Our customers build large machines and move them between halls on pallets that wait on fixed stands. They want a self-driving lifting platform carrier that drives under a pallet, raises it, carries it off and sets it down.

1. Payload 8 t, spread over at least 1,200 x 1,000 mm, or on four feet of 100 x 100 mm with 2 t each, anywhere within 4,000 x 1,400 mm. The load's centre may lie 400 mm along and 200 mm across from the platform's middle.
2. Pallet undersides are 700 mm above the floor, and the stands' legs leave 2,400 mm between them. Any permitted load must rise at least 30 mm clear of its stands.
3. It parks in bays 5.7 m long, turns on the spot in a 6 m aisle, and moves sideways.
4. At least 50 m/min empty and 25 m/min laden. Laden, it climbs a 2 % ramp and holds there without power.
5. Indoor concrete with 5 mm steps at the joints, and grinding dust. No rails or wires in the floor.
6. An eight-hour shift on one charge, driving half the time. Site chargers give 48 V and 80 A. It must charge unattended and also from a hand-held plug.
7. People walk in the same aisles: ISO 3691-4 applies.
8. If it fails, staff must be able to lower the load and tow it without its own power.
9. Own mass under 5 t, the limit of the workshop crane that lifts it for repair.
10. 40 a year. Build cost at most EUR 95,000 each, with little money for tooling.
11. The maker is a builder of special vehicles. It cuts, folds, welds, machines, paints and wires in house. It buys castings, forgings, mouldings, extrusions, gears, springs, printed plastics, heat treatment, grinding and plating from regular suppliers.

The designer's answer:

I start with where the 8 t can be. I put four lifting points 2,500 by 1,300 mm apart. With the load's centre at its limit, the worst point takes (0.5 + 400/2,500) x (0.5 + 200/1,300) = 43 % of it, or 33.9 kN. Its share of a deck of about 1,115 kg makes that 36.6 kN. I budgeted 3.7 t for the vehicle, but its parts add up to about 4.27 t, so I work with 12.27 t on the floor. Rolling resistance, assumed at 2 %, takes 2.4 kN, and the 2 % ramp takes as much again.

**Sideways, and with grip on every joint**

Two fixed driven wheels with castors would be cheapest, but they can't go sideways. Two steered drives could, but at the 1.6 kN that I count on per wheel they pull 3.2 kN, and the ramp needs 4.8. Four steered drives with no other wheels would bear 3.07 t each with the load centred. A 280 x 100 mm polyurethane tyre is rated for 2 t, and a taller wheel costs height that I don't have under the pallet. So four steered drives stand at 1,770 mm from the middle, and four twin-wheel castors at 875 mm help to carry.

Each traction motor gives 7.96 Nm at 3,000 rpm into a wheel hub reducer of 43. I count on 224 Nm at the wheel, well under the ideal 342. At 140 mm radius that is 1.6 kN, or 6.4 kN for four, at 61 m/min. A 16 Nm spring-applied brake on each sun shaft holds 16 x 43 / 0.14 = 4.9 kN per wheel before losses.

Turning a standing tyre that bears 17.9 kN takes about 0.6 x 17.9 kN x 25 mm = 270 Nm. The steering motor's 1.27 Nm passes a reducer of 100 and a 32-tooth pinion on a 126-tooth slewing ring, which makes 500 Nm, or about 440 after losses. The range of ±110° covers the sideways move and the turn on the spot.

Eight rigid wheel units would leave some hanging at a floor joint. Each unit therefore hangs on a plate that slides on four 40 mm rods under four springs. The drive springs are soft (79 N/mm) and preloaded by 24 mm, so a wheel is pressed down with 4 x 24 x 79 = 7.6 kN; a 5 mm dip costs 1.6 kN of that. The castor springs are stiffer (135 N/mm) and take most of the payload. A centred load sinks the chassis by 12 mm. At the load's limit the worst drive unit uses about 29 of its 35 mm.

**Raising it level in 640 mm**

A scissor lift puts one mechanism in the middle, but with its arms at 10° the feet need 89 kN / tan 10° = 505 kN, and it sits where the battery should go. Four screw jacks at 35 % efficiency would draw 2.5 kW for 10 mm/s and need load cells besides. I choose four hydraulic cylinders of 63 mm bore. Deck and load need 89 kN / 12,470 mm² = 7.1 MPa, the losses about 2.2, and relief is at 12. The worst corner reaches 11.7 MPa behind its own holding valve, in a cylinder rated for 16. A gear flow divider keeps the four together, and pressure transmitters weigh the load without load cells. 7.5 L/min raises the deck 150 mm in 15 s.

Two 50 mm guide shafts at each cylinder take the side forces. The deck rests on a spherical washer over each piston rod, so its sag doesn't bind the guides.

The lowered deck is at 640 mm. The vehicle travels with it at least 15 mm off its rests, so that the load always stands on oil and is weighed. That leaves 45 mm under a waiting pallet.

The frame is two boxed beams, 360 mm deep with 4 mm webs, and plate outriggers. Each lifting point stands between a drive unit and a castor, so the payload reaches the floor by a short way. The deck is 8 mm plate on 150 x 100 mm tubes. With the load 200 mm off the middle, one long girder takes 66 kN over 1,200 mm of its 2,400 mm span. Alone and simply supported it sees about 262 MPa, in S355. Ribs of 100 x 50 mm tube join the girders. With walls of 3 and 4 mm their joints would see 290 MPa under a 2 t foot, and 363 in the 25 % overload test that lifting machines undergo, above the 355 of S355. So their walls are 5 mm: the section modulus rises from at most 18.3 to 21.5 cm³, which leaves 290 x 18.3 / 21.5 = 247 MPa, or 309 in the test.

**What 40 a year allows**

The cost aim rules out press tools and dies. Frame and deck are laser-cut plate and sawn stock sections, MAG welded; the body panels are 3 mm sheet. Welding pulls the frame about, so the seats for rods, cylinders and guides are milled afterwards, one set-up to a pad. The wheel bracket has an arch, a cable way and a motor seat, which makes a poor weldment. One sand-cast shape in ductile iron serves both sides of the wheel, so 320 a year share one pattern; it has 1.5° draft and is milled on three sides. Gear hoods and lead guards, 160 of each, are sintered in PA12 without a tool. Motors, reducers, slewing rings, hydraulics and nearly all electronics are bought.

Cost also picks the battery. Lithium would be lighter, but the mass limit leaves room for 24 sealed lead-acid cells of 25 kg. They hold 48 V x 400 Ah = 19.2 kWh. Laden driving at 30 m/min takes 2.4 kN x 0.5 m/s / 0.7 = 1.7 kW. Half of that plus some 0.4 kW for the electronics empties 80 % in about 12 hours. A brush block under the belly charges it unattended; a socket behind a hatch takes the plug, and the vehicle can't drive off while that is in.

The navigation computer, motion controller and safety relay sit in a gasketed bay, out of the dust. Scanners at all four corners look along a waist set back 100 mm from the sides. Half a metre up, they miss a person lying on the floor, so two safety scanners that look out below 200 mm must be added; where they fit has to be worked out. Safety edges guard both ends and the sides of the skirt, but not the corners or the stretch under the doors, which only the scanners watch. Edges must close these gaps too, and the doors must clear them. A contact strip under the deck stops it sinking on to a hand. Cables and hoses run in trays beside the beams. Each drive unit's leads hang in a loose loop and go down through the slewing ring, so steering only twists them.

The frame is welded, milled and painted first. Rods go in, then the bench-built wheel units from below, then lift, electrics, battery, noses and side panels. The deck is craned on last and screwed down from above. Four aluminium covers in it open the cells and the servo drives.

**Check against the brief**

1. Payload: carried by calculation in the steel, not yet surely in the covers. The worst estimate in the steel of frame and deck is 265 MPa in the deck's plate, under a 2 t foot; to be tested under load. The 25 % overload test makes that 331, below the 355 of S355. The aluminium covers go from 190 to 238, against about 240 for 6061-T6, so they need a stronger alloy or a rib beneath. The fatigue of the welded rib joints is still to be worked out, for a number of lifts that the buyer must give.
2. Stands: met. The vehicle is 2,110 mm wide over its edges. Of the 90 mm from 700 to the raised 790, the chassis takes up to 37 at the worst corner, deck sag up to 9 and the divider 6, which leaves 38.
3. Space: met, with 5.11 m length and a 5.35 m turning circle.
4. Speed: met, 61 m/min empty and 30 laden. Ramp: 6.4 kN against 4.8, with rolling resistance to be tested. Holding: met.
5. Floor steps: not shown at the worst corner. It has 6 mm of travel left for a 5 mm step, but springs only 2 % soft take (24 + 29) x 0.02 = 1.1 mm of that. They must be matched by load, or the units given more travel; at speed to be tested. Dust sealing and navigation: to be tested.
6. Shift: to be tested. Charging by plug: met, with a 160 A socket and a 100 A fuse for the charger's 80 A. Charging unattended: to be tested, since the brush block also needs a matching contact on the bay's floor.
7. ISO 3691-4: not met until a person on the floor is seen and the gaps between the edges are closed; the rest to be tested and assessed.
8. Recovery: lowering is met, by a hand pump: the relief allows 30 bar, and the heaviest corner's holding valve opens at 19. Towing is met only the way the drive wheels point: they have brake release screws, and the hoist sockets take towing pins, but there is no hand steering for a vehicle that stops in mid-turn. Each steering needs a hand drive that is reached from outside at any wheel angle and gives the pinion as much as the motor does, 440 x 32 / 126 = 112 Nm, because the 270 Nm for a standing tyre are an estimate; its place has to be worked out.
9. Mass: met, at 4.27 t. With springs at their nominal rate the changes to come may add 0.26 t, not all of the 0.73 t below the limit: each 0.1 t sinks the chassis by 981 / (16 x 79 + 16 x 135) = 0.3 mm, and the worst corner has only 1 mm to spare at a floor step.
10. Cost: not costed. Lead-acid cells, cut plate, stock tube and the shared casting serve it, but a priced parts list has to be held against the EUR 95,000 before release.
11. Making: met with the maker's own trades and regular suppliers, except for the output board. That is a circuit board of our own, and needs a new supplier or a bought output module in its place.

At the 8.8 t cut-out a drive tyre bears 1,940 of its 2,000 kg, and a 5 mm step adds at least 160. That stays open: the tyre's maker must allow the 2,100 kg, or the cut-out must come down. I accept some thin places. The steering motors hang 40 mm above the floor. The lowered deck passes 18 mm over the larger scanners, so it may sink only while the fields round the vehicle are clear. Nobody should work under a deck that only oil holds up, so four loose steel props come with each vehicle. A prop's 55 mm pin turns in its foot plate and is screwed home in a hoist socket; the plate fits over the heads of the socket's screws, so that it can't tip. Its leg, 60 mm deep and 20 thick, rises outside the skirt, and its head reaches 50 mm in under the deck's rim, clear of the contact strip. The head stands at 715 mm, 13 below the rim of the fully raised deck, which is then lowered on to all four. Each takes 2.7 kN of the deck, and 4.6 more if the pump pulls it down at 30 bar; that bends the leg to about 43 MPa. They are for the empty deck only, so nobody works under a laden one. The hub's seal sleeves are bonded on, and a worn one must be heated or split.

**A fallen person, and a stop in mid-turn**

The model that follows doesn't have the low scanners, the missing edges or the hand steering yet. All of them hold up its release: the hand steering because a stranded carrier can't be towed, the others because someone could be hurt. The loose props aren't in the model either: they have still to be drawn, and no vehicle goes out without them.

design.py (build123d, millimetres) builds the pieces and their assembly, and ends with product, the parts list, where each made piece names the folder of its shop programs. Its other words: bodies: what moves as one, the first standing still; joins: how the copies of a body hold; joints: a tree, each at 0 in the pose drawn; stops: copies that meet at the end of a range; couples: gears, screws, belts and cables; rolls: how it runs on the floor; springs: their two ends; cables: drawn only; order: each copy with the way it comes from, and how far; show: about six seconds of the product at work; along: threaded on before the wire is fixed; carries: the load of its use; yearly: how many are made in a year; spec: the ratings, loads, sizes and flows of such a product; drives: what moves each axis; tools: tool points with their payload. Part 1 of 6:

FILE: design.py
"""Lifting platform carrier for 8 t: four steered drive wheels, four sprung castors and a hydraulic deck. The front is -x."""

import math
from itertools import pairwise

from build123d import *


# Body
LENGTH, WIDTH, HEIGHT = 5000, 2000, 640
CORNER = 200  # chamfer of the four corners
SKIRT_Z, LEDGE_Z, BAND_TOP = 150, 460, 570
BAND_X, BAND_Y = 2225, 900  # the waist that the scanners look along
SKIN, BEND_R = 3, 3
SEAM = 2  # between panels
DOOR_FRAME_X, MID_FRAME_X, END_FRAME_X = 620, 1370, 2170
SCREW_ROWS_Z = (250, 533)  # on the side, on the band
SCREW_OFFSET = 15  # panel screws from the middle of a cross frame
VENT_X, VENT_Z, VENT_L, VENT_W, VENT_PITCH, VENT_COUNT = 1900, 307, 420, 20, 35, 6
SOCKET_X, SOCKET_Z, SOCKET_BORE, SOCKET_OD = 1555, 378, 56, 76
SOCKET_PLATE, SOCKET_SCREWS = (190, 120, 5), (160, 92)
CORNER_PLATE, CORNER_SCREWS, CORNER_PLATE_Z = (120, 200), (96, 176), 305
CORNER_WINDOW, NUT_STRIP = (70, 150), (20, 200, 5)
STOP_Z, LAMP_Z, LAMP_D, LAMP_BASE = 350, 255, 64, 22
ANTENNA_X, ANTENNA_Z, ANTENNA_LEAN = 2240, 268, 45
NAV_SCANNER_AT, GUARD_SCANNER_AT = (2365, 940), (2335, -940)  # outboard of the band, so that they see along it
SCANNER_FOOT, SCANNER_FOOT_HOLES = (130, 76, 12), (-75, 48)  # holes: behind the scanner's axis, apart
SCANNER_SCREWS, FOOT_COUNTERBORE = 40, (10, 6)
GLAND_Y, GLAND_Z = 865, 480
EDGE_X, EDGE_Z, SIDE_EDGE_L, END_EDGE_L, EDGE_H, EDGE_OUT = 1415, 170, 1490, 1590, 36, 55  # safety edges
RAIL_DEPTH, RAIL_WALL, RAIL_MOUTH = 14, 2.5, 20
RAIL_SCREW_PITCH, RAIL_SCREW_COUNT, RAIL_LEAD_X, LEAD_HOLE = 486, 4, 680, 14  # an edge's M8 plug passes the hole and its sleeve
EDGE_STOP = (5.3, 15, 8)  # a collar under each outer rail screw keeps the edge from sliding out
CRUSH_STRIP_H, END_BAR, END_BAR_X = 17, (10, 30), 2205  # the contact strip stands 7 over the band and 21 under the ribs that cross it
NOSE_GAP, NOSE_TAB_T, NOSE_SHIM, NOSE_SLOT = 5, 12, (20, 40), 3  # a nose passes its tabs with this gap on each side; shims of 1 to 9 fill it

# Doors and controls
DOOR_W, DOOR_H, DOOR_Z, DOOR_GAP = 1030, 270, 310, 2.5
HATCH_W, HATCH_H, HATCH_X, HATCH_Z = 550, 205, 1000, 307
DOOR_LOCK_X, HATCH_LOCK_X, LOCK_Z = 466, 1230, 304
LOCK_D, LOCK_FLATS, LOCK_L, LOCK_CAM = 19, 16, 16, 35
KEEPER, KEEPER_FROM = (54, 30, 12), 26  # the cam laps it by 9 and clears it by 1
DOOR_FLANGE, WELD_NUT_HOLE = 30, 7
DOOR_SQUEEZE, DOOR_SEAL_LIP = 0.4, 10  # of the seal in the gap round the control door; its top run reaches past the door's bend
LEAD_TAB, DOOR_LEAD_DEPTH, DOOR_LEAD_PITCH = (125, 70), 108, 32
HINGE_W, HINGE_H, HINGE_T, HINGE_OUT, HINGE_PITCH, HINGE_SCREWS = 50, 57, 4, 7, 146, (32, 32)
DOOR_SWING = 165  # until it lies against the safety edge
PIVOT_IN, PIVOT_DEPTH = 12, 9  # concealed pins of the hatch
RECESS_X, RECESS_W, RECESS_H, RECESS_DEPTH = -185, 570, 210, 35
SCREEN_X, SCREEN = -312, (280, 195, 8)
GLASS, GLASS_UP = (223, 130, 1.5), 5
GLASS_ROOM, GLASS_BED = 1.2, 1
SCREEN_BODY, SCREEN_SCREWS = (240, 160, 40), (262, 140)
BUTTON_X, BUTTON_Z, BUTTON_PITCH = -42, 311, (80, 98)
BUTTON_HOLE, COLLAR_H, LEGEND_T = 22.3, 11, 1.5  # IEC 60947-5-1

# Frame
BEAM_Y, BEAM_W, BELLY_Z, BEAM_TOP, FRAME_TOP = 290, 100, 100, 460, 560  # boxed main beams, and the cross frames' top
WEB, FLOOR_T, FLANGE_T, PLATE, PAD = 4, 5, 6, 8, 20  # thicknesses; 8 t gives 110 MPa in the frame, and 230 in the cap under a rest
LIFT_FRAME_X, LIFT_FRAME_REACH, ROOT_L = 1130, 930, 60  # an outrigger is as deep as the beam for ROOT_L
STRINGER_T, STRINGER_Z, LUG_R = 10, 465, 44
SILL, SILL_TUBE = 40, (4, 6)  # a tube's wall and corner radius
POST_W, POST_TOP = 70, 450
HANGER_X = 1670  # outer end of the hoist socket's plate
TRAY_W, TRAY_H, TRAY_WALL, TRAY_Y, TRAY_Z, TRAY_NOTCH = 70, 20, 3, 400, 340, (100, 70)  # cable trays
WAY_D, WAY_Z, BATTERY_WAY_D, BATTERY_WAY_Z, SOCKET_WAY_D = 100, 375, 120, 370, 30  # where cables pass the walls of the bays
CROSSING_Z, CROSSING_H, CROSSING_LS = 395, 70, (160, 300)  # where hoses and cables cross the main beams, at the lifts and the drives
WEB_HOLE_D, WEB_HOLE_Z, WEB_HOLE_XS = 180, 250, (875, 1570, 1970)
FRAME_WINDOW, NOSE_WINDOW = (490, 850, 220, 420), (-200, 200, 170, 490)  # y and z limits
OUTRIGGER_WINDOW, OUTRIGGER_SLOT = (550, 850, 360, 480), (490, 850, 195, 260)  # over and under the lift pad
BAY_FLOOR_Z = 160
LID, LID_Y, LID_OPENING, LID_SCREWS, LID_GASKET = (1196, 536), -616, (1140, 480), (1172, 512), (3, 2.5)  # the gasket free and squeezed
PAD_Z, LIFT_PAD_Z, SPOT_DEPTH = 530, 300, 2  # undersides, and the depth of the seats that are milled after welding
PAD_REACH, PAD_BEAM_H, PAD_BEAM_WINDOW = 187, 120, (130, 44)  # inboard of a wheel's axis
DRIVE_PAD_L, PAD_FIXTURE = 630, (170, 300)  # four M8 screws hold the mill to a pad while its seats are cut
REST_XS, REST_D, REST_H, REST_SHIM = (-2000, -500, 500, 2000), 100, 15, 3  # shims of 0 to 6 are picked so that the deck lies on all eight

# Deck: 8 t on 1200 x 1000, at its furthest from the middle, gives 150 MPa in the raised girders and sinks the ribs 6 mm toward the contact strip.
# Feet of 100 x 100 with 2 t each may stand anywhere within 4000 x 1400: 265 MPa in the plate, 247 at the ribs' joints, 190 in a cover, and 9 mm at the strip
DECK_Z, DECK_PLATE, UNDERLAY, WEAR_SHEET = 578, 8, 3, 1
WEAR_INSET = 2  # keeps the thin sheet's edge behind the rubber
RIB_W, RIB_H, FLAT_RIB_H, GIRDER_H = 100, 50, 30, 150  # the ribs that cross the band are flat
GIRDER_TUBE, END_TUBE, RIB_TUBE, FLAT_TUBE, LIGHT_TUBE = (6, 9), (4, 6), (5, 7.5), (4, 6), (3, 6)  # walls and corner radii
GIRDER_X, GIRDER_Y = 2100, 670  # where the long and the cross girders end
SHORT_RIB_XS = (-1900, -625, 0, 625, 1900)  # clear of the suspension's nuts
COVER_PITCH, COVER_COUNT, COVER_SINK = 1000, 4, 13.44  # over the battery, the drives and the junction boxes
COVER_SCREWS = (950, 400)  # near the corners, where a sagging cover doesn't prise them
SEAT, DECK_SCREW_X, DECK_PLUG_D = (200, 100, 20), 75, 30

# Lift
LIFT_X, LIFT_Y, STROKE = 1250, 650, 150
OVERTRAVEL, TRAVEL_LIFT = 8, 15  # the pistons sink on below the rested deck; it travels this far off its rests
CYLINDER_BORE, CYLINDER_OD, CYLINDER_ROD, PISTON_L, GLAND_SEAT_Z = 63, 78, 45, 40, 15
CYLINDER_FLANGE, CYLINDER_SCREWS, CYLINDER_SPOT_D = (130, 120, 25), (96, 84), 170
CROSSHEAD, CROSSHEAD_ARM, CROSSHEAD_SEAT = (200, 390, 25), 90, 5
ROCKER_D, ROCKER_BORES, ROCKER_R, ROCKER_H = 36, (21, 23.2), 27, 10  # spherical washer and conical seat, DIN 6319
DECK_SCREW = (16, 40, 24, 11, 12, 18)  # ISO 7379: shoulder, head and thread, each with its length; the head stands 10 clear of the seat
DECK_FLOAT = 2  # the deck's play each way
GUIDE_Y, GUIDE_D, GUIDE_L, GUIDE_THREAD_L, GUIDE_PLAY = 150, 50, 310, 24, 0.3  # the bush closes in by 0.04 as it is pressed home
GUIDE_BUSH, GUIDE_WIPER, GUIDE_SHOULDER_D = (50, 60, 100), (50, 60, 7), 54
GUIDE_BODY_D, GUIDE_FLANGE_D, GUIDE_SCREW_PCD, GUIDE_SPOT_D = 80, 120, 100, 124
GUIDE_BELOW, GUIDE_FLANGE_T, GUIDE_ABOVE = 40, 15, 80  # from its seat on the pad
STROKE_SENSOR_X, STROKE_SENSOR_SCREWS = -90, 76
HOLDING_VALVE, TRANSMITTER_X, TRANSMITTER, LOWERING_VALVE = (72, 40, 40), 80, (22, 45), (27, 70)
G14, G38, PORT_L, PORT_DEPTH = (13.16, 1.337), (16.66, 1.337), 12, 14  # ISO 228 pipe threads: diameter and pitch; the stud and its hole

# Suspension: 8 t sinks the chassis by 12 mm. With its centre 400 along and 200 across from the deck's, a drive tyre bears 1820 kg and has 6 mm left to its buffers,
# and a castor 2400 kg. At the 8.8 t cut-out these are 1940 and 2590 kg, with 1550 on the castor's outer wheel; tyre and wheel are each rated for 2000 kg
TRACK_Y, DRIVE_X, CASTOR_X = 700, 1770, 875
DRIVE_RODS, CASTOR_RODS = (520, 260), (320, 260)
DRIVE_PLATE_Z, CASTOR_PLATE_Z, SPRUNG_T, PLATE_MARGIN = 360, 340, 16, 45
DRIVE_BUMP, CASTOR_BUMP = 35, 40  # up to the buffers
ROD_D, ROD_ROOT = 40, 5  # with this radius at its root a rod sees 155 MPa in a laden brake stop, and 350 MPa in a side skid
ROD_COLLAR, ROD_SPIGOT, BUFFER_D = (60, 55, 12), (24, 10), 56  # the collar's diameter, flats and height
ROD_STUD, ROD_TOP_L, ROD_PLAIN_L, ROD_SCREW, ROD_THREAD_L = 20, 42, 14, 16, 44
REBOUND_WASHER, SPRING_SEAT_D = (17.5, 56, 5), 98  # DIN 440
RELIEF = (3.6, 5)  # thread relief under M20
SLEEVE_D, SLEEVE_BORE, SLEEVE_BELOW, SLEEVE_ABOVE = 52, 42, 70, 110  # from the plate's underside
SLEEVE_THREAD, SLEEVE_SEAT, SLEEVE_SHOULDER = (55, -15, 1), (56, 5), (64, 10)  # M55 x 2 and its ends; where the seat begins
SLEEVE_PITCH, SLEEVE_NUT, KINGPIN_NUT = 2, (55, 67, 75, 11), (50, 61, 70, 11)  # KM11 and KM10: thread, face, outside and height
BUSH, BUSH_RECESS = (40, 46, 40), 1
DRIVE_SPRING = {"wire": 12, "outer": 90, "active_coils": 5.5, "free_length": 180}  # 79 N/mm
CASTOR_SPRING = {"wire": 14, "outer": 94, "active_coils": 5.5, "free_length": 195}  # 135 N/mm
RUN, SLIDE = 0.05, 0.15  # play on the diameter
PRESS, BEARING_PRESS, SEAL_PRESS = 0.08, 0.04, 0.3  # oversize; of a bearing in its N7 seat; of a seal's rubber
LIP_PRESS, BUFFER_PRESS = 0.8, 0.9  # a seal's lip is this much smaller than its track, and a buffer than its rod
SEAT_PLAY, SPIGOT_PLAY = 0.2, 0.3  # of what is located and then screwed down

# Traction
WHEEL_D, WHEEL_W, RIM_D = 280, 100, 240
TRACTION_RATIO = 43
HUB_D, HUB_L, RING_GEAR_D, RING_GEAR_W, HUB_SCREW_PCD = 150, 120, 180, 40, 130
HUB_BEARING, HUB_SEAL = (150, 190, 20), (160, 190, 10)  # 6830 and its lip seal
BOND_GAP = 0.1  # on the diameter, between a seal sleeve and its journal, for the retaining compound
BRACKET_R, BRACKET_Y, CHEEK_T, CHEEK_BOSS, CHEEK_BORE = 95, 85, 30, (178, 3), 60
CUTTER_BORE, SUN_FLOAT = 72, 0.3  # through it the motor's seat is finished in one set-up with the hub's; the sun's room each way
HUB_COUNTERBORE, MOTOR_THREAD_L, BRACKET_THREAD_L = (17, 11), 15, 17
ARCH_R, CABLE_GAP, DRAFT = 148, 36, 1.5
CHEEK_HOLES, CAST_R = [(-52, 106), (52, 106)], 6
MOTOR_FLANGE, MOTOR_PILOT, MOTOR_PILOT_DEPTH, MOTOR_PCD = 130, 110, 6, 145  # 130 mm servo flange
MOTOR_L, MOTOR_SHAFT, BRAKE_L = 200, 22, 65

# Steering
STEER_RANGE, STEER_REDUCER = 110, 100
MODULE, BACKLASH, RING_TEETH, PINION_TEETH, ENCODER_TEETH = 2.5, 0.2, 126, 32, 24
BASE_Z, BASE_T, BASE_R, BASE_BORE = 308, 12, 108, 110
PINION_ANGLE = -30  # where the steering motor hangs on the rear left unit
INNER_PCD, OUTER_PCD, RING_SCREWS, RING_SPIGOT_D, RING_BORE = 160, 270, 8, 230, 100  # slewing ring
RING_GAP, RING_FACE, RACE_D = 10, 26, 206  # toothed race above the base plate
REDUCER_D, REDUCER_L, REDUCER_PILOT, REDUCER_PCD, REDUCER_SHAFT = 80, 143, 60, 70, 25
REDUCER_SEAT, PINION_HOLE = 3.5, 48
SERVO_FLANGE, SERVO_L, SERVO_PILOT, SERVO_PCD, SERVO_SHAFT = 60, 125, 50, 70, 14
PINION_HUB, PINION_FACE, PINION_RECESS = (44, 14), 24, (36, 5)
KEY, KEY_SEAT, KEYWAY_DEPTH = (8, 7, 28), 4, 3.3  # DIN 6885
ENCODER_PILOT, ENCODER_PCD, ENCODER_SHAFT, ENCODER_HUB, ENCODER_FACE = 36, 48, 10, (28, 12), 15  # 58 mm encoder
SWITCH_R, SWITCH_ANGLES, SWITCH_GAP = 139, (20, 40), 2.5  # set by its thread and nut
FLAG_W, FLAG_T, FLAG_SCREW_ANGLE, FLAG_OVERRUN = 22, 5, 35, 8  # the switches trip 3 degrees past the range
STEER_STOP, STEER_STOP_R, STEER_STOP_ANGLES = (25, 40, 36, 18, 20, 27), 185, (135, 154)  # ISO 7379; the base plate meets their heads at 118 degrees each way
HOOD_WALL, HOOD_ROOM, HOOD_HEADROOM, HOOD_FOOT, HOOD_HOLES = 2, 3, 1.5, (18, 4), [(185, 62), (208, -66)]
GROMMET_D, GUIDE_STAR_R = 84, 88
TRACTION_LEADS, STEERING_LEADS = ((-9, 18, 16), (9, 16, 7), (0, -22, 6)), ((20, 4, 9), (20, -9, 6))  # x, y in the grommet, diameter
CLAMP, CLAMP_Y, CLAMP_SCREWS, CLAMP_LEAD_Z = (120, 20, 42), 165, [(-52, 0), (50, 0)], 502
GUARD_Z, GUARD_W, GUARD_T, GUARD_POST_D, GUARD_POSTS = 285, 33, 3, 16, [(-75, 0), (106, 26)]  # between the tyre and the leads

# Castors
CASTOR_D, CASTOR_W, CASTOR_HUB, AXLE_D = 250, 80, 90, 30
TREAD_CROWN, AXLE_SHIM = 3, (30.1, 42, 2)  # the shims are picked to fill the welded fork
AXLE_HEAD, AXLE_END_L = (42, 36, 10), 24  # diameter, across flats and height; the thread beyond the fork
TRAIL, LEG_T, LEG_R, CROWN_Z, CROWN_X = 75, 15, 38, 290, (-50, 86)
LEG_FIXTURE = [(0, 250), (60, 250)]  # hold a leg on the mill
KINGPIN_D, KINGPIN_HEAD, KINGPIN_THREAD_L = 50, (70, 12), 16
SWIVEL_BEARING, SWIVEL_SPAN, SWIVEL_SEAL = (50, 90, 21.75), 42, (70, 90, 10)  # 30210 and its lip seal
SWIVEL_D, SWIVEL_L, SWIVEL_FLANGE, SWIVEL_PCD, SWIVEL_GAP = 120, 122, (170, 15), 146, 2

# Battery and electrics
CELL, CELL_PITCH, CELL_COUNT, POLE_PITCH = (175, 210, 330), (176, 212), 12, 100
PAN, TIE_X, TIE_L, HOLD_DOWN = (2200, 430, 100), 1077, 385, (40, 15)
CONTROL_Y, CONTROL_PLATE, CONTROL_FOOT, CONTROL_SCREW_PITCH = 490, (1100, 170), 50, 480
DIN_X, DIN_Z, DIN_L, DIN_SCREW_PITCH = -290, 105, 480, 220  # 35 mm rail of EN 60715
COMPUTER_X, COMPUTER, BOARD_X, BOARD, BOARD_SCREWS, BOARD_LIFT = 100, (180, 130, 60), 380, (160, 100, 1.6), (150, 90), 8
BOARD_OUTPUT_XS, BOARD_INPUT_X, BOARD_SUPPLY_X, BOARD_TERMINAL_Y = (-60, -45, -30, -15, 15, 30, 45, 60), -37, 50, 43
DRIVER_YS = (520, 625)  # traction and steering drives, inboard of their wheel
TRACTION_DRIVER, STEERING_DRIVER = (220, 70, 160), (150, 45, 110)
EAR, PLUG_H, POLE_H, DIN_PLUG_OUT = 15, 15, 24, 26  # feet and plugs of bought housings
SWITCHGEAR_Y = -760  # just inside the control door
FUSE_AT, ISOLATOR_AT, BUSBAR_AT, *CONTACTOR_ATS = [(x, SWITCHGEAR_Y) for x in (-40, -240, 200, -440, 440)]
CONTROL_FUSE_AT, CONTROL_FUSE, CONTROL_FUSE_POLES, MINUS_TAP = (-370, -830), (50, 30, 35), (-14, 14), (-80, 25)
CHARGE_FUSE_AT, CHARGE_FUSE_POLES = (300, -830), (-39, -13, 13, 39)
PRECHARGE_AT, PRECHARGE, PRECHARGE_POLES = (-440, -665), (90, 30, 35), (-30, -10, 10, 30)
FUSE, ISOLATOR, CONTACTOR, BUSBAR = (110, 45, 45), (90, 90, 100), (80, 60, 110), (220, 70, 50)
PUMP_AT, PUMP_FEET, DIVIDER_AT, DIVIDER = (0, -760), (130, 200), (0, -500), (220, 80, 90)
MANIFOLD_AT, MANIFOLD, MANIFOLD_PLUGS = (300, -500), (160, 40, 40), (-60, -30, 0, 30, 60)
CHARGER_X, CHARGER, CAMERA_X, CAMERA = 1520, (160, 90, 30), -1520, (70, 70, 90)
JUNCTION, JUNCTION_X = (300, 60, 35), 1990
DIN_UNITS = {"Converter": (-470, 90), "Safety relay": (-395, 45), "Motion controller": (-290, 150), "Radio": (-185, 45), "Terminal block": (-110, 90)}  # x, width
DIN_UNIT_H, DIN_UNIT_DEPTH = 100, 110
TRACTION_PLUGS = {"supply": (-88, 26), "link": (-56, 16), "motor": (-20, 24), "encoder": (9, 14), "brake": (32, 12), "bus out": (52, 12), "bus": (70, 12)}  # x, diameter
STEERING_PLUGS = {"link": (-56, 16), "motor": (-37, 16), "encoder": (21, 12), "bus": (45, 12), "bus out": (63, 12)}
BUSBAR_PLUGS, JUNCTION_PLUGS = [(i - 3.5) * 26 for i in range(8)], [(i - 6) * 22 for i in range(13)]
DRIVER_PLUG_YS, DIVIDER_PLUGS, FUSE_POLES, CONTACTOR_POLES = (12, 6), (-88, -44, 0, 44, 88), (66, 0), (44, 28)
ISOLATOR_POLES, ISOLATOR_TAP, CHARGE_TAP = [(-22, 22), (22, 22)], (-34, -22), (33, -22)
TRACTION_SOCKETS, BRAKE_SOCKET, SOCKET_H = ((8, 75, 28), (-9, 150, 18)), (80, 40), 35  # power and encoder: x, z, diameter
ENCODER_SOCKETS, ENCODER_L, SWITCH_L, SERVO_SOCKET = ((-12, 0), (6, -12), (6, 12)), 55, 45, (-47, 75)
PUMP_PORTS = {"outlet": (-20, 35, 22, 205), "return": (20, 35, 18, 205), "valve": (0, -35, 36, 240), "motor": (-220, 0, 30, 190), "filler": (280, 0, 36, 205)}  # x, y, diameter, top
HOSE_UNION, RETURN_UNION, STROKE_SENSOR = (92, 45, 55), (69, 45, 55), (40, 55, 60)
NAV_SOCKET, GUARD_SOCKET, GLAND_L, CONTACT_BLOCK_L = (-66, 0, 78), (-47, 0, 20), (8, 25), 46
CHARGE_SOCKET, CHARGE_SOCKET_AT, SOCKET_LEAD_OUT, SERVICE_PLATE_Z = (80, 55, 26), (850, 305), 15, (230, 380)
LANES = {  # along a tray: outboard of its middle, height and diameter
    "first supply": (-21, 352, 18), "second supply": (0, 352, 18), "brush": (21, 352, 18), "bus": (-25, 367, 8), "trunk": (-10, 367, 12), "antenna": (8, 367, 5), "sensor": (28, 367, 5),
    "pump": (15, 401, 16), "relay": (-12, 404, 5), "valve": (-21, 404, 5),
    "near hose": (20, 351, 16), "far hose": (-20, 351, 16), "near return": (9, 366, 13), "far return": (-9, 366, 13)}
BATTERY_LEAD_Y, BATTERY_LEAD_Z, MAIN_D = -228, 353, 18  # down beside the cells and through the left beam
CHARGE_LEAD_UP, PILOT_LEAD_UP, PILOT_D = -3, 10, 5  # the charging socket's two leads, over the middle of their grommet

# What follows from the sizes
SIDE_Y, END_X = WIDTH / 2, LENGTH / 2
BEAM_IN, BEAM_OUT = BEAM_Y - BEAM_W / 2, BEAM_Y + BEAM_W / 2
FRAME_X = END_FRAME_X - PLATE / 2
POST_Y, SILL_Y, STRINGER_Y = SIDE_Y - SKIN - PLATE, SIDE_Y - SKIN - SILL, BAND_Y - SKIN - STRINGER_T
SILL_TOP, FLOOR_Z, BAY_Z = SKIRT_Z + SILL, BELLY_Z + FLOOR_T, BAY_FLOOR_Z + FLOOR_T
LIFT_Z, ROD_Z, BAY_X, BAY_TOP = LIFT_PAD_Z + PAD - SPOT_DEPTH, PAD_Z + SPOT_DEPTH, DOOR_FRAME_X - PLATE / 2, POST_TOP + FLOOR_T
DRIVE_BAY_L, CASTOR_BAY_L, TRAY_L = END_FRAME_X - MID_FRAME_X - PLATE, LIFT_FRAME_X - DOOR_FRAME_X - PLATE, END_FRAME_X - DOOR_FRAME_X - PLATE
SERVICE_Y = LIFT_FRAME_REACH - 2 * FLOOR_T
SOCKET_WAY = (SERVICE_Y + FLOOR_T + SOCKET_LEAD_OUT, CHARGE_SOCKET_AT[1])
POST_XS = [sign * x for sign in (-1, 1) for x in (DOOR_FRAME_X, MID_FRAME_X)]
SCREW_XS = [DOOR_FRAME_X - SCREW_OFFSET, DOOR_FRAME_X + SCREW_OFFSET, MID_FRAME_X + SCREW_OFFSET, END_FRAME_X - SCREW_OFFSET]
NOSE_SCREW_X, END_BAR_Y = END_FRAME_X + SCREW_OFFSET, BAND_Y - SKIN - NOSE_GAP
RAIL_XS = [(i - (RAIL_SCREW_COUNT - 1) / 2) * RAIL_SCREW_PITCH for i in range(RAIL_SCREW_COUNT)]
HINGE_X, HINGE_ZS = -(DOOR_W + DOOR_GAP) / 2, (DOOR_Z - HINGE_PITCH / 2, DOOR_Z + HINGE_PITCH / 2)
PIVOT_X = HATCH_X - HATCH_W / 2 - DOOR_GAP + PIVOT_IN
HATCH_SWING = math.degrees(2 * math.atan(PIVOT_IN / PIVOT_DEPTH))
BUTTONS = [(BUTTON_X + i * BUTTON_PITCH[0], BUTTON_Z + j * BUTTON_PITCH[1] / 2) for j in (1, -1) for i in (-1, 0, 1)]
GIRDER_Z, LONG_RIB_Y = DECK_Z + RIB_H - GIRDER_H, GIRDER_Y + PLATE + RIB_W / 2
END_GIRDER_X, NOSE_RIB_X = (LIFT_X + RIB_W / 2 + GIRDER_X) / 2, (GIRDER_X + PLATE + END_X - RIB_H) / 2
COVER_XS, COVER_T = [(i - (COVER_COUNT - 1) / 2) * COVER_PITCH for i in range(COVER_COUNT)], DECK_PLATE + UNDERLAY + WEAR_SHEET
SEAT_Z = GIRDER_Z - SEAT[2]
CROSSHEAD_TOP = SEAT_Z - ROCKER_H
CROSSHEAD_Z = CROSSHEAD_TOP - CROSSHEAD[2]
GUIDE_BUSH_Z, PISTON_Z = GUIDE_ABOVE - GUIDE_WIPER[2] - GUIDE_BUSH[2], GLAND_SEAT_Z - STROKE - 2
TRANSMITTER_PORT = (TRANSMITTER_X, -HOLDING_VALVE[1] / 2, HOSE_UNION[2])
ROD_END_Z, COLLAR_Z = CASTOR_PLATE_Z - SLEEVE_BELOW, ROD_Z - ROD_COLLAR[2]
ROD_L = ROD_Z - ROD_END_Z
AXLE_Z, BASE_TOP = WHEEL_D / 2, BASE_Z + BASE_T
PINION_R, ENCODER_R = MODULE * (RING_TEETH + PINION_TEETH) / 2, MODULE * (RING_TEETH + ENCODER_TEETH) / 2
ENCODER_ANGLE = -11 * 360 / RING_TEETH
PINION_Z = BASE_TOP + RING_GAP - PINION_HUB[1]
PINION_SEAT = PINION_HUB[1] + PINION_FACE - PINION_RECESS[1]
FLAG_ANGLE = 180 + sum(SWITCH_ANGLES) / 2
SWITCH_Z = BASE_TOP + RING_GAP - FLAG_T - SWITCH_GAP
FLAG_ARC = 2 * (180 - STEER_RANGE - FLAG_OVERRUN) - (SWITCH_ANGLES[1] - SWITCH_ANGLES[0])
FORK_GAP = 2 * (CASTOR_HUB + AXLE_SHIM[2])
CROWN_TOP, AXLE_GRIP = CROWN_Z + PAD, FORK_GAP + 2 * LEG_T
AXLE_SHANK_L = AXLE_GRIP - RELIEF[1] - 1
SWIVEL_Z = CROWN_TOP + SWIVEL_GAP
LOWER_CUP_Z = SWIVEL_Z + SWIVEL_SEAL[2] + SWIVEL_BEARING[2]
UPPER_CUP_Z = LOWER_CUP_Z + SWIVEL_SPAN
KINGPIN_NUT_Z = UPPER_CUP_Z + SWIVEL_BEARING[2]
KINGPIN_TOP = KINGPIN_NUT_Z - CROWN_Z + KINGPIN_THREAD_L - 2
OUTPUT_TIP = BASE_Z - PINION_Z - PINION_SEAT + 0.5
STAR_Z, CELL_Z = DRIVE_PLATE_Z - 5, FLOOR_Z + SKIN

PITCH = {3: 0.5, 4: 0.7, 5: 0.8, 6: 1, 8: 1.25, 10: 1.5, 12: 1.75, 16: 2, 20: 2.5}  # ISO 261, coarse
CLEAR = {3: 3.4, 4: 4.5, 5: 5.5, 6: 6.6, 8: 9, 10: 11, 12: 13.5}  # ISO 273
LOW, HIGH = (Align.CENTER, Align.CENTER, Align.MIN), (Align.CENTER, Align.CENTER, Align.MAX)
CUT = Mode.SUBTRACT


# Patterns and features


def polar(radius, angle, centre=(0, 0)):
    return centre[0] + radius * math.cos(math.radians(angle)), centre[1] + radius * math.sin(math.radians(angle))


def circle_of(pcd, count, start=0, centre=(0, 0)):
    return [polar(pcd / 2, start + i * 360 / count, centre) for i in range(count)]


def corners(size, centre=(0, 0)):
    return [(centre[0] + i * size[0] / 2, centre[1] + j * size[1] / 2) for i in (-1, 1) for j in (-1, 1)]


def ears(size, centre=(0, 0)):
    """The two screws of a housing with a foot at each end."""
    return [(centre[0] + i * (size[0] / 2 + EAR), centre[1]) for i in (-1, 1)]


def panel(x0, x1, y0, y1, radius=0, mode=Mode.ADD):
    """A rectangle between limits, in the open sketch."""
    with Locations(((x0 + x1) / 2, (y0 + y1) / 2)):
        if radius:
            RectangleRounded(abs(x1 - x0), abs(y1 - y0), radius, mode=mode)
        else:
            Rectangle(abs(x1 - x0), abs(y1 - y0), mode=mode)


def holes(diameter, points):
    """Round holes in the open sketch."""
    with Locations(*points):
        Circle(diameter / 2, mode=CUT)


def outline(*points, mode=Mode.ADD):
    """A closed outline in the open sketch; a point's third number rounds its corner."""
    face = Face(Wire.make_polygon([p[:2] for p in points]))
    for x, y, radius in (p for p in points if len(p) > 2):
        face = face.fillet_2d(radius, [face.vertices().sort_by_distance((x, y))[0]])
    add(face if face.normal_at().Z > 0 else -face, mode=mode)


def half_section(*points):
    """The half section of a round piece from (diameter, z) points; a third number chamfers that corner."""
    spots, line = [Vector(p[0] / 2, 0, p[1]) for p in points], []
    for i, p in enumerate(points):
        beside = (spots[i - 1], spots[(i + 1) % len(spots)])
        line += [spots[i] + (other - spots[i]).normalized() * p[2] for other in beside] if len(p) > 2 else [spots[i]]
    return Face(Wire.make_polygon(line))


def ring_section(bore, outside, z0, z1, edge=0.5):
    return half_section((bore, z0, edge), (outside, z0, edge), (outside, z1, edge), (bore, z1, edge))


def folded(*line):
    """The section of a bent sheet, which lies to the left of this line."""
    ways = [(Vector(b) - Vector(a)).normalized() for a, b in pairwise(line)]
    lefts = [Vector(-w.Y, w.X) for w in ways]
    shifts = [lefts[0], *((a + b) / (1 + a.dot(b)) for a, b in pairwise(lefts)), lefts[-1]]
    turns_left = [a.cross(b).Z > 0 for a, b in pairwise(ways)]
    face_radii = [(), *((BEND_R + SKIN * left,) for left in turns_left), ()]
    back_radii = [(), *((BEND_R + SKIN * (not left),) for left in turns_left), ()]
    back = [(p[0] + s.X * SKIN, p[1] + s.Y * SKIN, *r) for p, s, r in zip(line, shifts, back_radii)]
    with BuildSketch() as strip:
        outline(*[(*p, *r) for p, r in zip(line, face_radii)], *reversed(back))
    return strip.sketch


def tube_section(width, height, wall, radius):
    with BuildSketch() as section:
        RectangleRounded(width, height, radius)
        RectangleRounded(width - 2 * wall, height - 2 * wall, radius - wall, mode=CUT)
    return section.sketch


def gear_face(teeth):
    """Involute spur teeth at 20 degrees, the first on +x."""
    pitch_r, pressure = MODULE * teeth / 2, math.radians(20)
    base_r, tip_r, root_r = pitch_r * math.cos(pressure), pitch_r + MODULE, pitch_r - 1.25 * MODULE
    involute = lambda r: math.tan(a := math.acos(min(base_r / r, 1))) - a
    half = lambda r: math.degrees((math.pi * MODULE - BACKLASH) / 4 / pitch_r + involute(pitch_r) - involute(r))
    foot_r, step, edges = max(base_r, root_r + 0.3 * MODULE), 360 / teeth, []
    radii, root_half = (foot_r, (foot_r + tip_r) / 2, tip_r), half(foot_r) + math.degrees(0.2 * MODULE / root_r)
    for a in (i * step for i in range(teeth)):
        rise, fall = [polar(r, a - half(r)) for r in radii], [polar(r, a + half(r)) for r in reversed(radii)]
        gap = [fall[-1], polar(root_r, a + root_half), polar(root_r, a + step - root_half), polar(foot_r, a + step - half(foot_r))]
        edges += [Edge.make_three_point_arc(*rise), Edge.make_three_point_arc(rise[-1], polar(tip_r, a), fall[0]), Edge.make_three_point_arc(*fall)]
        edges += [Edge.make_line(p, q) for p, q in pairwise(gap)]
    return Face(Wire(edges))


def blind_thread(size, depth):
    """A tapped hole down from the open locations, drilled three pitches deeper."""
    core, floor = size - PITCH[size], depth + 3 * PITCH[size]
    add(Solid.revolve(half_section((0, 0), (size, 0), (size, -depth), (core, -depth), (core, -floor), (0, -floor - 0.18 * core)), 360, Axis.Z), mode=CUT)


def plan(inset=0):
    """The vehicle's outline from above, drawn in by inset."""
    x, y, c = END_X - inset, SIDE_Y - inset, CORNER - inset * (2 - math.sqrt(2))
    return [(x - c, -y), (x, c - y), (x, y - c), (x - c, y), (c - x, y), (-x, y - c), (-x, c - y), (c - x, -y)]


# Frames of reference: on a side, x runs along the vehicle, y up and z outward
HALF_TURNS = [Location(), Rot(0, 0, 180)]  # left and right side; rear and front end
UPRIGHT = Location(Plane.XZ)
ACROSS = Location(Plane((0, 0, 0), x_dir=(0, -1, 0), z_dir=(-1, 0, 0)))
OVER = Rot(180, 0, 0)
END_FACE = Rot(0, 0, 90) * UPRIGHT
CORNER_FACES = [Pos(END_X - CORNER / 2, sign * (SIDE_Y - CORNER / 2), 0) * Rot(0, 0, 90 + sign * 45) * UPRIGHT for sign in (-1, 1)]
NAV_SCANNER, GUARD_SCANNER = Pos(*NAV_SCANNER_AT) * Rot(0, 0, 45), Pos(*GUARD_SCANNER_AT) * Rot(0, 0, -45)


def placed(frame, points):
    return [tuple((frame * Pos(*p)).position)[:2] for p in points]


# Hole patterns that two pieces share
SOCKET_HOLES = corners(SOCKET_SCREWS, (SOCKET_X, SOCKET_Z))
HINGE_HOLES = [(HINGE_X + side * HINGE_SCREWS[0] / 2, z + j * HINGE_SCREWS[1] / 2) for side in (-1, 1) for z in HINGE_ZS for j in (-1, 1)]
CORNER_HOLES = corners(CORNER_SCREWS, (0, CORNER_PLATE_Z))
DOOR_LEAD_HOLES = [(DOOR_LEAD_DEPTH, j * DOOR_LEAD_PITCH / 2) for j in (-1, 1)]
SCREEN_HOLES = corners(SCREEN_SCREWS, (SCREEN_X, DOOR_Z))
FOOT_HOLES = [(SCANNER_FOOT_HOLES[0], j * SCANNER_FOOT_HOLES[1] / 2) for j in (-1, 1)]
SCANNER_HOLES = [(-15, j * SCANNER_SCREWS / 2) for j in (-1, 1)]
STRINGER_HOLES = [(sign * x, SCREW_ROWS_Z[1]) for sign in (-1, 1) for x in SCREW_XS]
SILL_XS = [sign * EDGE_X + x for sign in (-1, 1) for x in RAIL_XS]
LEAD_XS = [sign * (EDGE_X + RAIL_LEAD_X) for sign in (-1, 1)]
GUIDE_SPOTS = [(0, -GUIDE_Y), (0, GUIDE_Y)]
FIXTURE_HOLES = [(x, y / 2) for x, y in GUIDE_SPOTS]  # hold the crosshead on the mill
GUIDE_HOLES = [p for spot in GUIDE_SPOTS for p in circle_of(GUIDE_SCREW_PCD, 4, 45, spot)]
STROKE_SENSOR_HOLES = [(STROKE_SENSOR_X, j * STROKE_SENSOR_SCREWS / 2) for j in (-1, 1)]
INNER_HOLES, OUTER_HOLES = circle_of(INNER_PCD, RING_SCREWS, 180 / RING_SCREWS), circle_of(OUTER_PCD, RING_SCREWS, 180 / RING_SCREWS)
BASE_HOLES = placed(Rot(0, 0, -PINION_ANGLE), INNER_HOLES)
BRACKET_HOLES = [(x, y - BRACKET_Y) for x, y in INNER_HOLES if y > 0]
HUB_HOLES, MOTOR_HOLES = circle_of(HUB_SCREW_PCD, 4), circle_of(MOTOR_PCD, 4, 45)
PINION_SPOT, ENCODER_SPOT = (PINION_R, 0), polar(ENCODER_R, ENCODER_ANGLE)
REDUCER_HOLES, ENCODER_HOLES = circle_of(REDUCER_PCD, 4, 45, PINION_SPOT), circle_of(ENCODER_PCD, 3, ENCODER_ANGLE, ENCODER_SPOT)
SWITCH_SPOTS = [polar(SWITCH_R, a) for a in SWITCH_ANGLES]
FLAG_HOLES = [polar(SWITCH_R, 180 + j * FLAG_SCREW_ANGLE) for j in (-1, 1)]
RACE_FLAG_HOLES = placed(Rot(0, 0, PINION_ANGLE + FLAG_ANGLE - 180), FLAG_HOLES)
STAR_HOLES, CLAMP_HOLES = circle_of(2 * GUIDE_STAR_R, 4), placed(Pos(0, CLAMP_Y), CLAMP_SCREWS)
SWIVEL_HOLES = circle_of(SWIVEL_PCD, 6)
STEER_STOP_HOLES = [polar(STEER_STOP_R, a) for a in STEER_STOP_ANGLES]
GUARD_HOLES = placed(Rot(0, 0, -PINION_ANGLE), GUARD_POSTS)
DECK_SCREW_SPOTS = [(-DECK_SCREW_X, 0), (DECK_SCREW_X, 0)]
DECK_PLUG_HOLES = [(x + dx, y) for x, y in corners((2 * LIFT_X, 2 * LIFT_Y)) for dx, _ in DECK_SCREW_SPOTS]
COVER_HOLES, CENTRE_RIB_HOLES = corners(COVER_SCREWS), corners((COVER_SCREWS[1], COVER_PITCH - COVER_SCREWS[0]))
LID_HOLES = [(i * LID_SCREWS[0] / 4, LID_Y + j * LID_SCREWS[1] / 2) for i in range(-2, 3) for j in (-1, 0, 1) if j or abs(i) == 2]
TIE_SPOTS = [(-TIE_X, 0), (TIE_X, 0)]
CONTROL_FOOT_HOLES = [(i * CONTROL_SCREW_PITCH, -CONTROL_Y + CONTROL_FOOT * 0.7) for i in (-1, 0, 1)]
DIN_HOLES = [(DIN_X + i * DIN_SCREW_PITCH, DIN_Z) for i in (-1, 0, 1)]
BOARD_SPOTS = [(i * BOARD_SCREWS[0] / 2, j * BOARD_SCREWS[1] / 2) for i in (-1, 0, 1) for j in (-1, 1)]
COMPUTER_HOLES, BOARD_HOLES = ears(COMPUTER, (COMPUTER_X, DIN_Z)), placed(Pos(BOARD_X, DIN_Z), BOARD_SPOTS)
SWITCHGEAR = [(CONTROL_FUSE, CONTROL_FUSE_AT), (FUSE, FUSE_AT), (FUSE, CHARGE_FUSE_AT), (PRECHARGE, PRECHARGE_AT), (ISOLATOR, ISOLATOR_AT), (BUSBAR, BUSBAR_AT), *((CONTACTOR, at) for at in CONTACTOR_ATS)]
SWITCHGEAR_HOLES = [p for size, at in SWITCHGEAR for p in ears(size, at)]
PUMP_HOLES = [*corners(PUMP_FEET, PUMP_AT), *ears(DIVIDER, DIVIDER_AT), *ears(MANIFOLD, MANIFOLD_AT)]
DRIVER_HOLES = [p for size, y in zip((TRACTION_DRIVER, STEERING_DRIVER), DRIVER_YS) for side in (-1, 1) for p in ears(size, (DRIVE_X, side * (TRACK_Y - y)))]
CHARGER_HOLES, CAMERA_HOLES = ears(CHARGER, (CHARGER_X, 0)), ears(CAMERA, (-CAMERA_X, 0))
JUNCTION_AT, SOCKET_AT = Pos(JUNCTION_X, 0) * Rot(0, 0, 90), Pos(*CHARGE_SOCKET_AT) * Rot(0, 0, 90)
JUNCTION_HOLES, CHARGE_SOCKET_HOLES = placed(JUNCTION_AT, ears(JUNCTION)), placed(SOCKET_AT, ears(CHARGE_SOCKET))


# The welded frame, all of it


def make_beam_web():
    with BuildPart() as web:
        with BuildSketch():
            panel(-FRAME_X, FRAME_X, BELLY_Z + FLANGE_T, BEAM_TOP - PLATE)
            holes(WEB_HOLE_D, [(sign * x, WEB_HOLE_Z) for sign in (-1, 1) for x in WEB_HOLE_XS])
            holes(BATTERY_WAY_D, [(0, BATTERY_WAY_Z)])
            for x, length in zip((LIFT_X, DRIVE_X), CROSSING_LS):
                with Locations((-x, CROSSING_Z), (x, CROSSING_Z)):
                    RectangleRounded(length, CROSSING_H, 20, mode=CUT)
        extrude(amount=WEB)
    return web.part


def make_beam_rib():
    """Inside the box, behind each outrigger; its corners clear the seams of the webs."""
    with BuildPart() as rib:
        with BuildSketch() as face:
            panel(WEB - BEAM_W / 2, BEAM_W / 2 - WEB, BELLY_Z + FLANGE_T, BEAM_TOP - PLATE)
            chamfer(face.vertices(), 10)
        extrude(amount=FLANGE_T / 2, both=True)
    return rib.part


def make_beam_flange():
    with BuildPart() as flange:
        Box(2 * FRAME_X, BEAM_W, FLANGE_T, align=LOW)
    return flange.part


def make_beam_cap():
    with BuildPart() as cap:
        Box(2 * FRAME_X, BEAM_W, PLATE, align=LOW)
        with Locations(*[(x, 0, PLATE) for x in REST_XS]):
            Hole(10 / 2)  # M10 for the deck rests
    return cap.part


def frame_edge():
    """The outer end of a cross frame, stepped for sill, post and stringer."""
    return [(SILL_Y, SKIRT_Z), (SILL_Y, SILL_TOP), (POST_Y, SILL_TOP), (POST_Y, POST_TOP), (STRINGER_Y, POST_TOP), (STRINGER_Y, FRAME_TOP)]


def outrigger_face(edge):
    """Its root takes the whole depth of the beam, from flange to cap."""
    knee = BEAM_OUT + ROOT_L
    with BuildSketch() as face:
        outline(
            (BEAM_OUT, BELLY_Z), (knee, BELLY_Z), (knee + SKIRT_Z - BELLY_Z, SKIRT_Z, 40), *edge,
            (knee + FRAME_TOP - BEAM_TOP, FRAME_TOP), (knee, BEAM_TOP, 40), (BEAM_OUT, BEAM_TOP))
    return face.sketch


def open_outrigger(edge):
    with BuildPart() as outrigger:
        with BuildSketch():
            add(outrigger_face(edge))
            top, end = TRAY_Z + TRAY_NOTCH[1], BEAM_OUT + TRAY_NOTCH[0]
            outline((BEAM_OUT, TRAY_Z), (end, TRAY_Z, 5), (end, top, 5), (BEAM_OUT, top), mode=CUT)
            panel(*OUTRIGGER_WINDOW, 50, CUT)
            panel(*OUTRIGGER_SLOT, 30, CUT)
        extrude(amount=PLATE / 2, both=True)
    return outrigger.part


def make_outrigger():
    return open_outrigger(frame_edge())


def make_bay_wall():
    """The outrigger beside a door; it shuts the bay off from the castor."""
    with BuildPart() as wall:
        with BuildSketch():
            add(outrigger_face(frame_edge()))
            holes(WAY_D, [(TRAY_Y, WAY_Z)])
            holes(SOCKET_WAY_D, [SOCKET_WAY])
        extrude(amount=PLATE / 2, both=True)
    return wall.part


def make_lift_outrigger():
    """It stops short of the side, to leave the hatch free."""
    return open_outrigger([(LIFT_FRAME_REACH, SKIRT_Z), (LIFT_FRAME_REACH, POST_TOP), *frame_edge()[-2:]])

def make_bulkhead():
    half = [(BEAM_OUT + 20, BELLY_Z), (BEAM_OUT + 20 + SKIRT_Z - BELLY_Z, SKIRT_Z), *frame_edge()]
    with BuildPart() as bulkhead:
        with BuildSketch():
            outline(*half, *[(-y, z) for y, z in reversed(half)])
            for sign in (-1, 1):
                panel(sign * FRAME_WINDOW[0], sign * FRAME_WINDOW[1], *FRAME_WINDOW[2:], 60, CUT)
                holes(TRAY_W, [(sign * TRAY_Y, WAY_Z)])
            panel(*NOSE_WINDOW, 50, CUT)
        extrude(amount=PLATE / 2, both=True)
    return bulkhead.part


def make_diaphragm():
    with BuildPart() as diaphragm:
        with BuildSketch():
            panel(-BEAM_IN, BEAM_IN, BELLY_Z, BEAM_TOP)
            panel(80 - BEAM_IN, BEAM_IN - 80, BELLY_Z + 90, BEAM_TOP - 90, 80, CUT)
        extrude(amount=PLATE / 2, both=True)
    return diaphragm.part


def make_stringer():
    """The outer long beam. Two lugs close the hoist sockets: a lifting or towing pin is screwed home against them."""
    with BuildPart() as stringer:
        with BuildSketch():
            panel(-END_FRAME_X, END_FRAME_X, STRINGER_Z, FRAME_TOP)
            for x in (-SOCKET_X, SOCKET_X):
                panel(x - LUG_R, x + LUG_R, SOCKET_Z, STRINGER_Z)
                with Locations((x, SOCKET_Z)):
                    Circle(LUG_R)
                holes(12, [(x, SOCKET_Z)])  # M12
            holes(6, STRINGER_HOLES)  # M6
        extrude(amount=STRINGER_T)
    return stringer.part


def make_nose_tab():
    """It stands out from the bulkhead, set in from the skin, and takes a screw of the nose at the origin."""
    half = FRAME_TOP - SCREW_ROWS_Z[1]
    with BuildPart() as tab:
        with BuildSketch():
            panel(FRAME_X + PLATE - NOSE_SCREW_X, END_BAR_X - NOSE_SCREW_X, -half, half)
            holes(6, [(0, 0)])  # M6
        extrude(amount=NOSE_TAB_T)
    return tab.part


def make_nose_shim():
    """It hangs on the screw, between the tab and the skin."""
    with BuildPart() as shim:
        with BuildSketch():
            RectangleRounded(*NOSE_SHIM, 2)
            SlotArc(Edge.make_line((0, 0), (0, -NOSE_SHIM[1])), CLEAR[6], mode=CUT)
        extrude(amount=NOSE_GAP)
    return shim.part


def make_rest_shim():
    with BuildPart() as shim:
        with BuildSketch():
            Circle(REST_D / 2)
            holes(CLEAR[10], [(0, 0)])
        extrude(amount=REST_SHIM)
    return shim.part


def make_end_bar():
    """Across the upper nose tabs; with the stringers it carries the contact strip."""
    with BuildPart() as bar:
        Box(2 * END_BAR_Y, *END_BAR, align=HIGH)
    return bar.part


def sill(length, screw_xs, lead_xs):
    with BuildPart() as tube:
        extrude(Plane.YZ * tube_section(SILL, SILL, *SILL_TUBE), length / 2, both=True)
        with Locations(*[(x, 0, SILL / 2) for x in screw_xs]):
            Hole(5 / 2, SILL / 2)  # M5 for the edge rails
        with Locations(*[(x, 0, SILL / 2) for x in lead_xs]):
            Hole(LEAD_HOLE / 2)
    return tube.part


def make_side_sill():
    return sill(2 * END_FRAME_X, SILL_XS, LEAD_XS)


def make_end_sill():
    return sill(WIDTH - 2 * CORNER - SILL, RAIL_XS, [RAIL_LEAD_X])


def upright(width, screw_xs):
    with BuildPart() as post:
        with BuildSketch():
            panel(-width / 2, width / 2, SILL_TOP, POST_TOP)
            holes(6, [(x, SCREW_ROWS_Z[0]) for x in screw_xs])  # M6
        extrude(amount=PLATE)
    return post.part


def make_post():
    return upright(POST_W, (-SCREW_OFFSET, SCREW_OFFSET))


def make_end_post():
    """Like sill and stringer it ends at the seam, so that the nose passes none of them."""
    return upright(2 * SCREW_OFFSET, [0])


def make_socket_hanger():
    x0 = MID_FRAME_X + POST_W / 2
    with BuildPart() as hanger:
        with BuildSketch():
            outline((x0, SILL_TOP), (SOCKET_X, SILL_TOP), (HANGER_X, SOCKET_Z - SOCKET_OD), (HANGER_X, POST_TOP, 10), (x0, POST_TOP))
            holes(SOCKET_BORE, [(SOCKET_X, SOCKET_Z)])
            holes(8, SOCKET_HOLES)  # M8
        extrude(amount=PLATE / 2, both=True)
    return hanger.part


def make_hoist_socket():
    with BuildPart() as socket:
        Cylinder(SOCKET_OD / 2, POST_Y - STRINGER_Y - STRINGER_T, align=LOW)
        Hole(SOCKET_BORE / 2)
    return socket.part


def make_nose_arm():
    tip = END_X - SKIN - SILL
    with BuildPart() as arm:
        with BuildSketch():
            outline((FRAME_X + PLATE, SKIRT_Z), (tip, SKIRT_Z), (tip, SILL_TOP + 20), (FRAME_X + PLATE, SKIRT_Z + 180))
        extrude(amount=PLATE / 2, both=True)
    return arm.part


def make_cable_tray():
    with BuildPart() as tray:
        with BuildSketch(Plane.YZ):
            panel(-TRAY_W / 2, TRAY_W / 2, 0, TRAY_H)
            panel(TRAY_WALL - TRAY_W / 2, TRAY_W / 2 - TRAY_WALL, TRAY_WALL, TRAY_H, mode=CUT)
        extrude(amount=TRAY_L / 2, both=True)
    return tray.part


def wheel_pad(width, rods, screw_holes=()):
    """The plate that a wheel unit hangs from; y runs inboard from the unit's axis. Its four seats are milled and bored in the welded frame."""
    with BuildPart() as pad:
        with BuildSketch():
            panel(-width / 2, width / 2, TRACK_Y - STRINGER_Y, PAD_REACH)
            RectangleRounded(rods[0] - 130, rods[1] - 40, 50, mode=CUT)
            holes(ROD_SPIGOT[0], corners(rods))
            holes(CLEAR[8], corners(PAD_FIXTURE))
            if screw_holes:
                holes(CLEAR[6], screw_holes)
        extrude(amount=PAD)
        with Locations(*corners(rods)):
            Cylinder(SPRING_SEAT_D / 2, SPOT_DEPTH, align=LOW, mode=CUT)
    return pad.part


def make_drive_pad():
    return wheel_pad(DRIVE_PAD_L, DRIVE_RODS, CLAMP_HOLES)


def make_castor_pad():
    return wheel_pad(CASTOR_BAY_L, CASTOR_RODS)


def pad_beam(length, window=None):
    """On edge along the inner side of a wheel pad."""
    with BuildPart() as beam:
        with BuildSketch():
            panel(-length / 2, length / 2, PAD_Z + PAD - PAD_BEAM_H, PAD_Z + PAD)
            if window:
                with Locations((0, CLAMP_LEAD_Z)):
                    SlotOverall(*window, mode=CUT)
        extrude(amount=PLATE)
    return beam.part


def make_drive_beam():
    return pad_beam(DRIVE_BAY_L, PAD_BEAM_WINDOW)


def make_castor_beam():
    return pad_beam(CASTOR_BAY_L)


def make_lift_pad():
    """The seats of the cylinder and the two guides are milled and bored in the welded frame."""
    half = (MID_FRAME_X - LIFT_FRAME_X - PLATE) / 2
    with BuildPart() as pad:
        with BuildSketch():
            panel(-half, half, LIFT_Y - STRINGER_Y, LIFT_Y - BEAM_OUT)
            holes(CYLINDER_OD + SEAT_PLAY, [(0, 0)])
            holes(GUIDE_BODY_D + RUN, GUIDE_SPOTS)
            holes(CLEAR[8], corners(PAD_FIXTURE))
            holes(12, corners(CYLINDER_SCREWS))  # M12
            holes(10, GUIDE_HOLES)  # M10
            holes(6, STROKE_SENSOR_HOLES)  # M6
        extrude(amount=PAD)
        for diameter, spots in ((CYLINDER_SPOT_D, [(0, 0)]), (GUIDE_SPOT_D, GUIDE_SPOTS)):
            with Locations(*[(*p, PAD) for p in spots]):
                Cylinder(diameter / 2, SPOT_DEPTH, align=HIGH, mode=CUT)
    return pad.part


def make_battery_floor():
    with BuildPart() as floor:
        with BuildSketch():
            Rectangle(2 * LIFT_FRAME_X - PLATE, 2 * BEAM_IN)
            with GridLocations(520, 0, 4, 1):
                RectangleRounded(400, 260, 60, mode=CUT)
            holes(CLEAR[10], TIE_SPOTS)
        extrude(amount=FLOOR_T)
    return floor.part


def drive_shelf(tapped, window_d):
    with BuildPart() as shelf:
        with BuildSketch():
            panel(MID_FRAME_X + PLATE / 2, FRAME_X, -BEAM_IN, BEAM_IN)
            holes(6, DRIVER_HOLES + JUNCTION_HOLES + tapped)  # M6
            holes(window_d, [(CHARGER_X, 0)])
        extrude(amount=FLOOR_T)
    return shelf.part


def make_rear_shelf():
    return drive_shelf(CHARGER_HOLES, 40)


def make_front_shelf():
    return drive_shelf(CAMERA_HOLES, 60)


def bay_floor(tapped):
    with BuildPart() as floor:
        with BuildSketch():
            panel(-BAY_X, BAY_X, -SILL_Y, -BEAM_OUT)
            holes(6, tapped)  # M6
        extrude(amount=FLOOR_T)
    return floor.part


def make_control_floor():
    return bay_floor(CONTROL_FOOT_HOLES + SWITCHGEAR_HOLES)


def make_pump_floor():
    return bay_floor(PUMP_HOLES)


def make_bay_roof():
    """Over the control bay, from the beam's cap to under the ledge."""
    with BuildPart() as roof:
        with BuildSketch():
            panel(-BAY_X, BAY_X, -POST_Y, -BEAM_OUT)
            with Locations((0, LID_Y)):
                RectangleRounded(*LID_OPENING, 10, mode=CUT)
            holes(6, LID_HOLES)  # M6
        extrude(amount=FLOOR_T)
    return roof.part


def lid_sheet(thickness, opening=None):
    with BuildPart() as sheet:
        with BuildSketch():
            with Locations((0, LID_Y)):
                RectangleRounded(*LID, 10)
                if opening:
                    RectangleRounded(*opening, 10, mode=CUT)
            holes(CLEAR[6], LID_HOLES)
        extrude(amount=thickness)
    return sheet.part


def make_bay_lid():
    return lid_sheet(SKIN)


def make_lid_gasket():
    return lid_sheet(LID_GASKET[0], LID_OPENING)


def make_service_plate():
    """Behind the hatch; it carries the charging socket."""
    with BuildPart() as plate:
        with BuildSketch():
            panel(DOOR_FRAME_X + PLATE / 2, LIFT_FRAME_X - PLATE / 2, *SERVICE_PLATE_Z)
            holes(6, CHARGE_SOCKET_HOLES)  # M6
        extrude(amount=FLOOR_T)
    return plate.part


# The deck


def deck_sheet(thickness, inset=0):
    with BuildPart() as sheet:
        with BuildSketch():
            outline(*plan(inset))
            RectangleRounded(COVER_COUNT * COVER_PITCH + SEAM, 2 * BEAM_Y, 12, mode=CUT)
            holes(DECK_PLUG_D, DECK_PLUG_HOLES)
        extrude(amount=thickness)
    return sheet.part


def make_deck_plate():
    return deck_sheet(DECK_PLATE)


def make_deck_underlay():
    return deck_sheet(UNDERLAY)


def make_wear_sheet():
    return deck_sheet(WEAR_SHEET, WEAR_INSET)


def make_deck_cover():
    """It lies flush in the deck, on the girders and on a rib at each end. With the covers off, cells and drives lift out, and slings go round the cross girders."""
    with BuildPart() as cover:
        with BuildSketch():
            RectangleRounded(COVER_PITCH - SEAM, 2 * (BEAM_Y - SEAM), 10)
        extrude(amount=COVER_T)
        with Locations(*[(*p, COVER_T) for p in COVER_HOLES]):
            CounterSinkHole(CLEAR[6] / 2, COVER_SINK / 2, counter_sink_angle=90)  # ISO 10642 M6
    return cover.part


def deck_rim(length):
    """A square tube, mitred for the 45 degree corners; length is that of its outer face, at -y."""
    with BuildPart() as rim:
        extrude(Plane.YZ * tube_section(RIB_H, RIB_H, *LIGHT_TUBE), length / 2, both=True)
        for sign in (-1, 1):
            split(bisect_by=Plane((sign * length / 2, -RIB_H / 2, 0), z_dir=(*polar(1, 90 - sign * 67.5), 0)), keep=Keep.BOTTOM)
    return rim.part


def make_side_rim():
    return deck_rim(LENGTH - 2 * CORNER)


def make_end_rim():
    return deck_rim(WIDTH - 2 * CORNER)


def make_corner_rim():
    return deck_rim(CORNER * math.sqrt(2))


def deck_tube(length, tube=RIB_TUBE, height=RIB_H, tapped=()):
    """The tapped holes vent it as it is welded, or else a hole underneath."""
    with BuildPart() as rib:
        extrude(Plane.YZ * tube_section(RIB_W, height, *tube), length / 2, both=True)
        for spot in tapped:
            with Locations(spot):
                Cylinder(6 / 2, height, align=LOW, mode=CUT)  # M6
        if not tapped:
            Cylinder(6 / 2, height, align=HIGH, mode=CUT)
    return rib.part


def make_cross_girder():
    return deck_tube(2 * GIRDER_Y, GIRDER_TUBE, GIRDER_H)


def make_mid_girder():
    return deck_tube(2 * LIFT_X - RIB_W, GIRDER_TUBE, GIRDER_H)


def make_end_girder():
    return deck_tube(2 * (GIRDER_X - END_GIRDER_X), END_TUBE, GIRDER_H)


def tube_cap(height, tube):
    with BuildPart() as cap:
        with BuildSketch():
            RectangleRounded(RIB_W, height, tube[1])
        extrude(amount=PLATE)
    return cap.part


def make_girder_cap():
    return tube_cap(GIRDER_H, END_TUBE)


def make_rib_cap():
    return tube_cap(RIB_H, RIB_TUBE)


def make_long_rib():
    return deck_tube(2 * GIRDER_X)
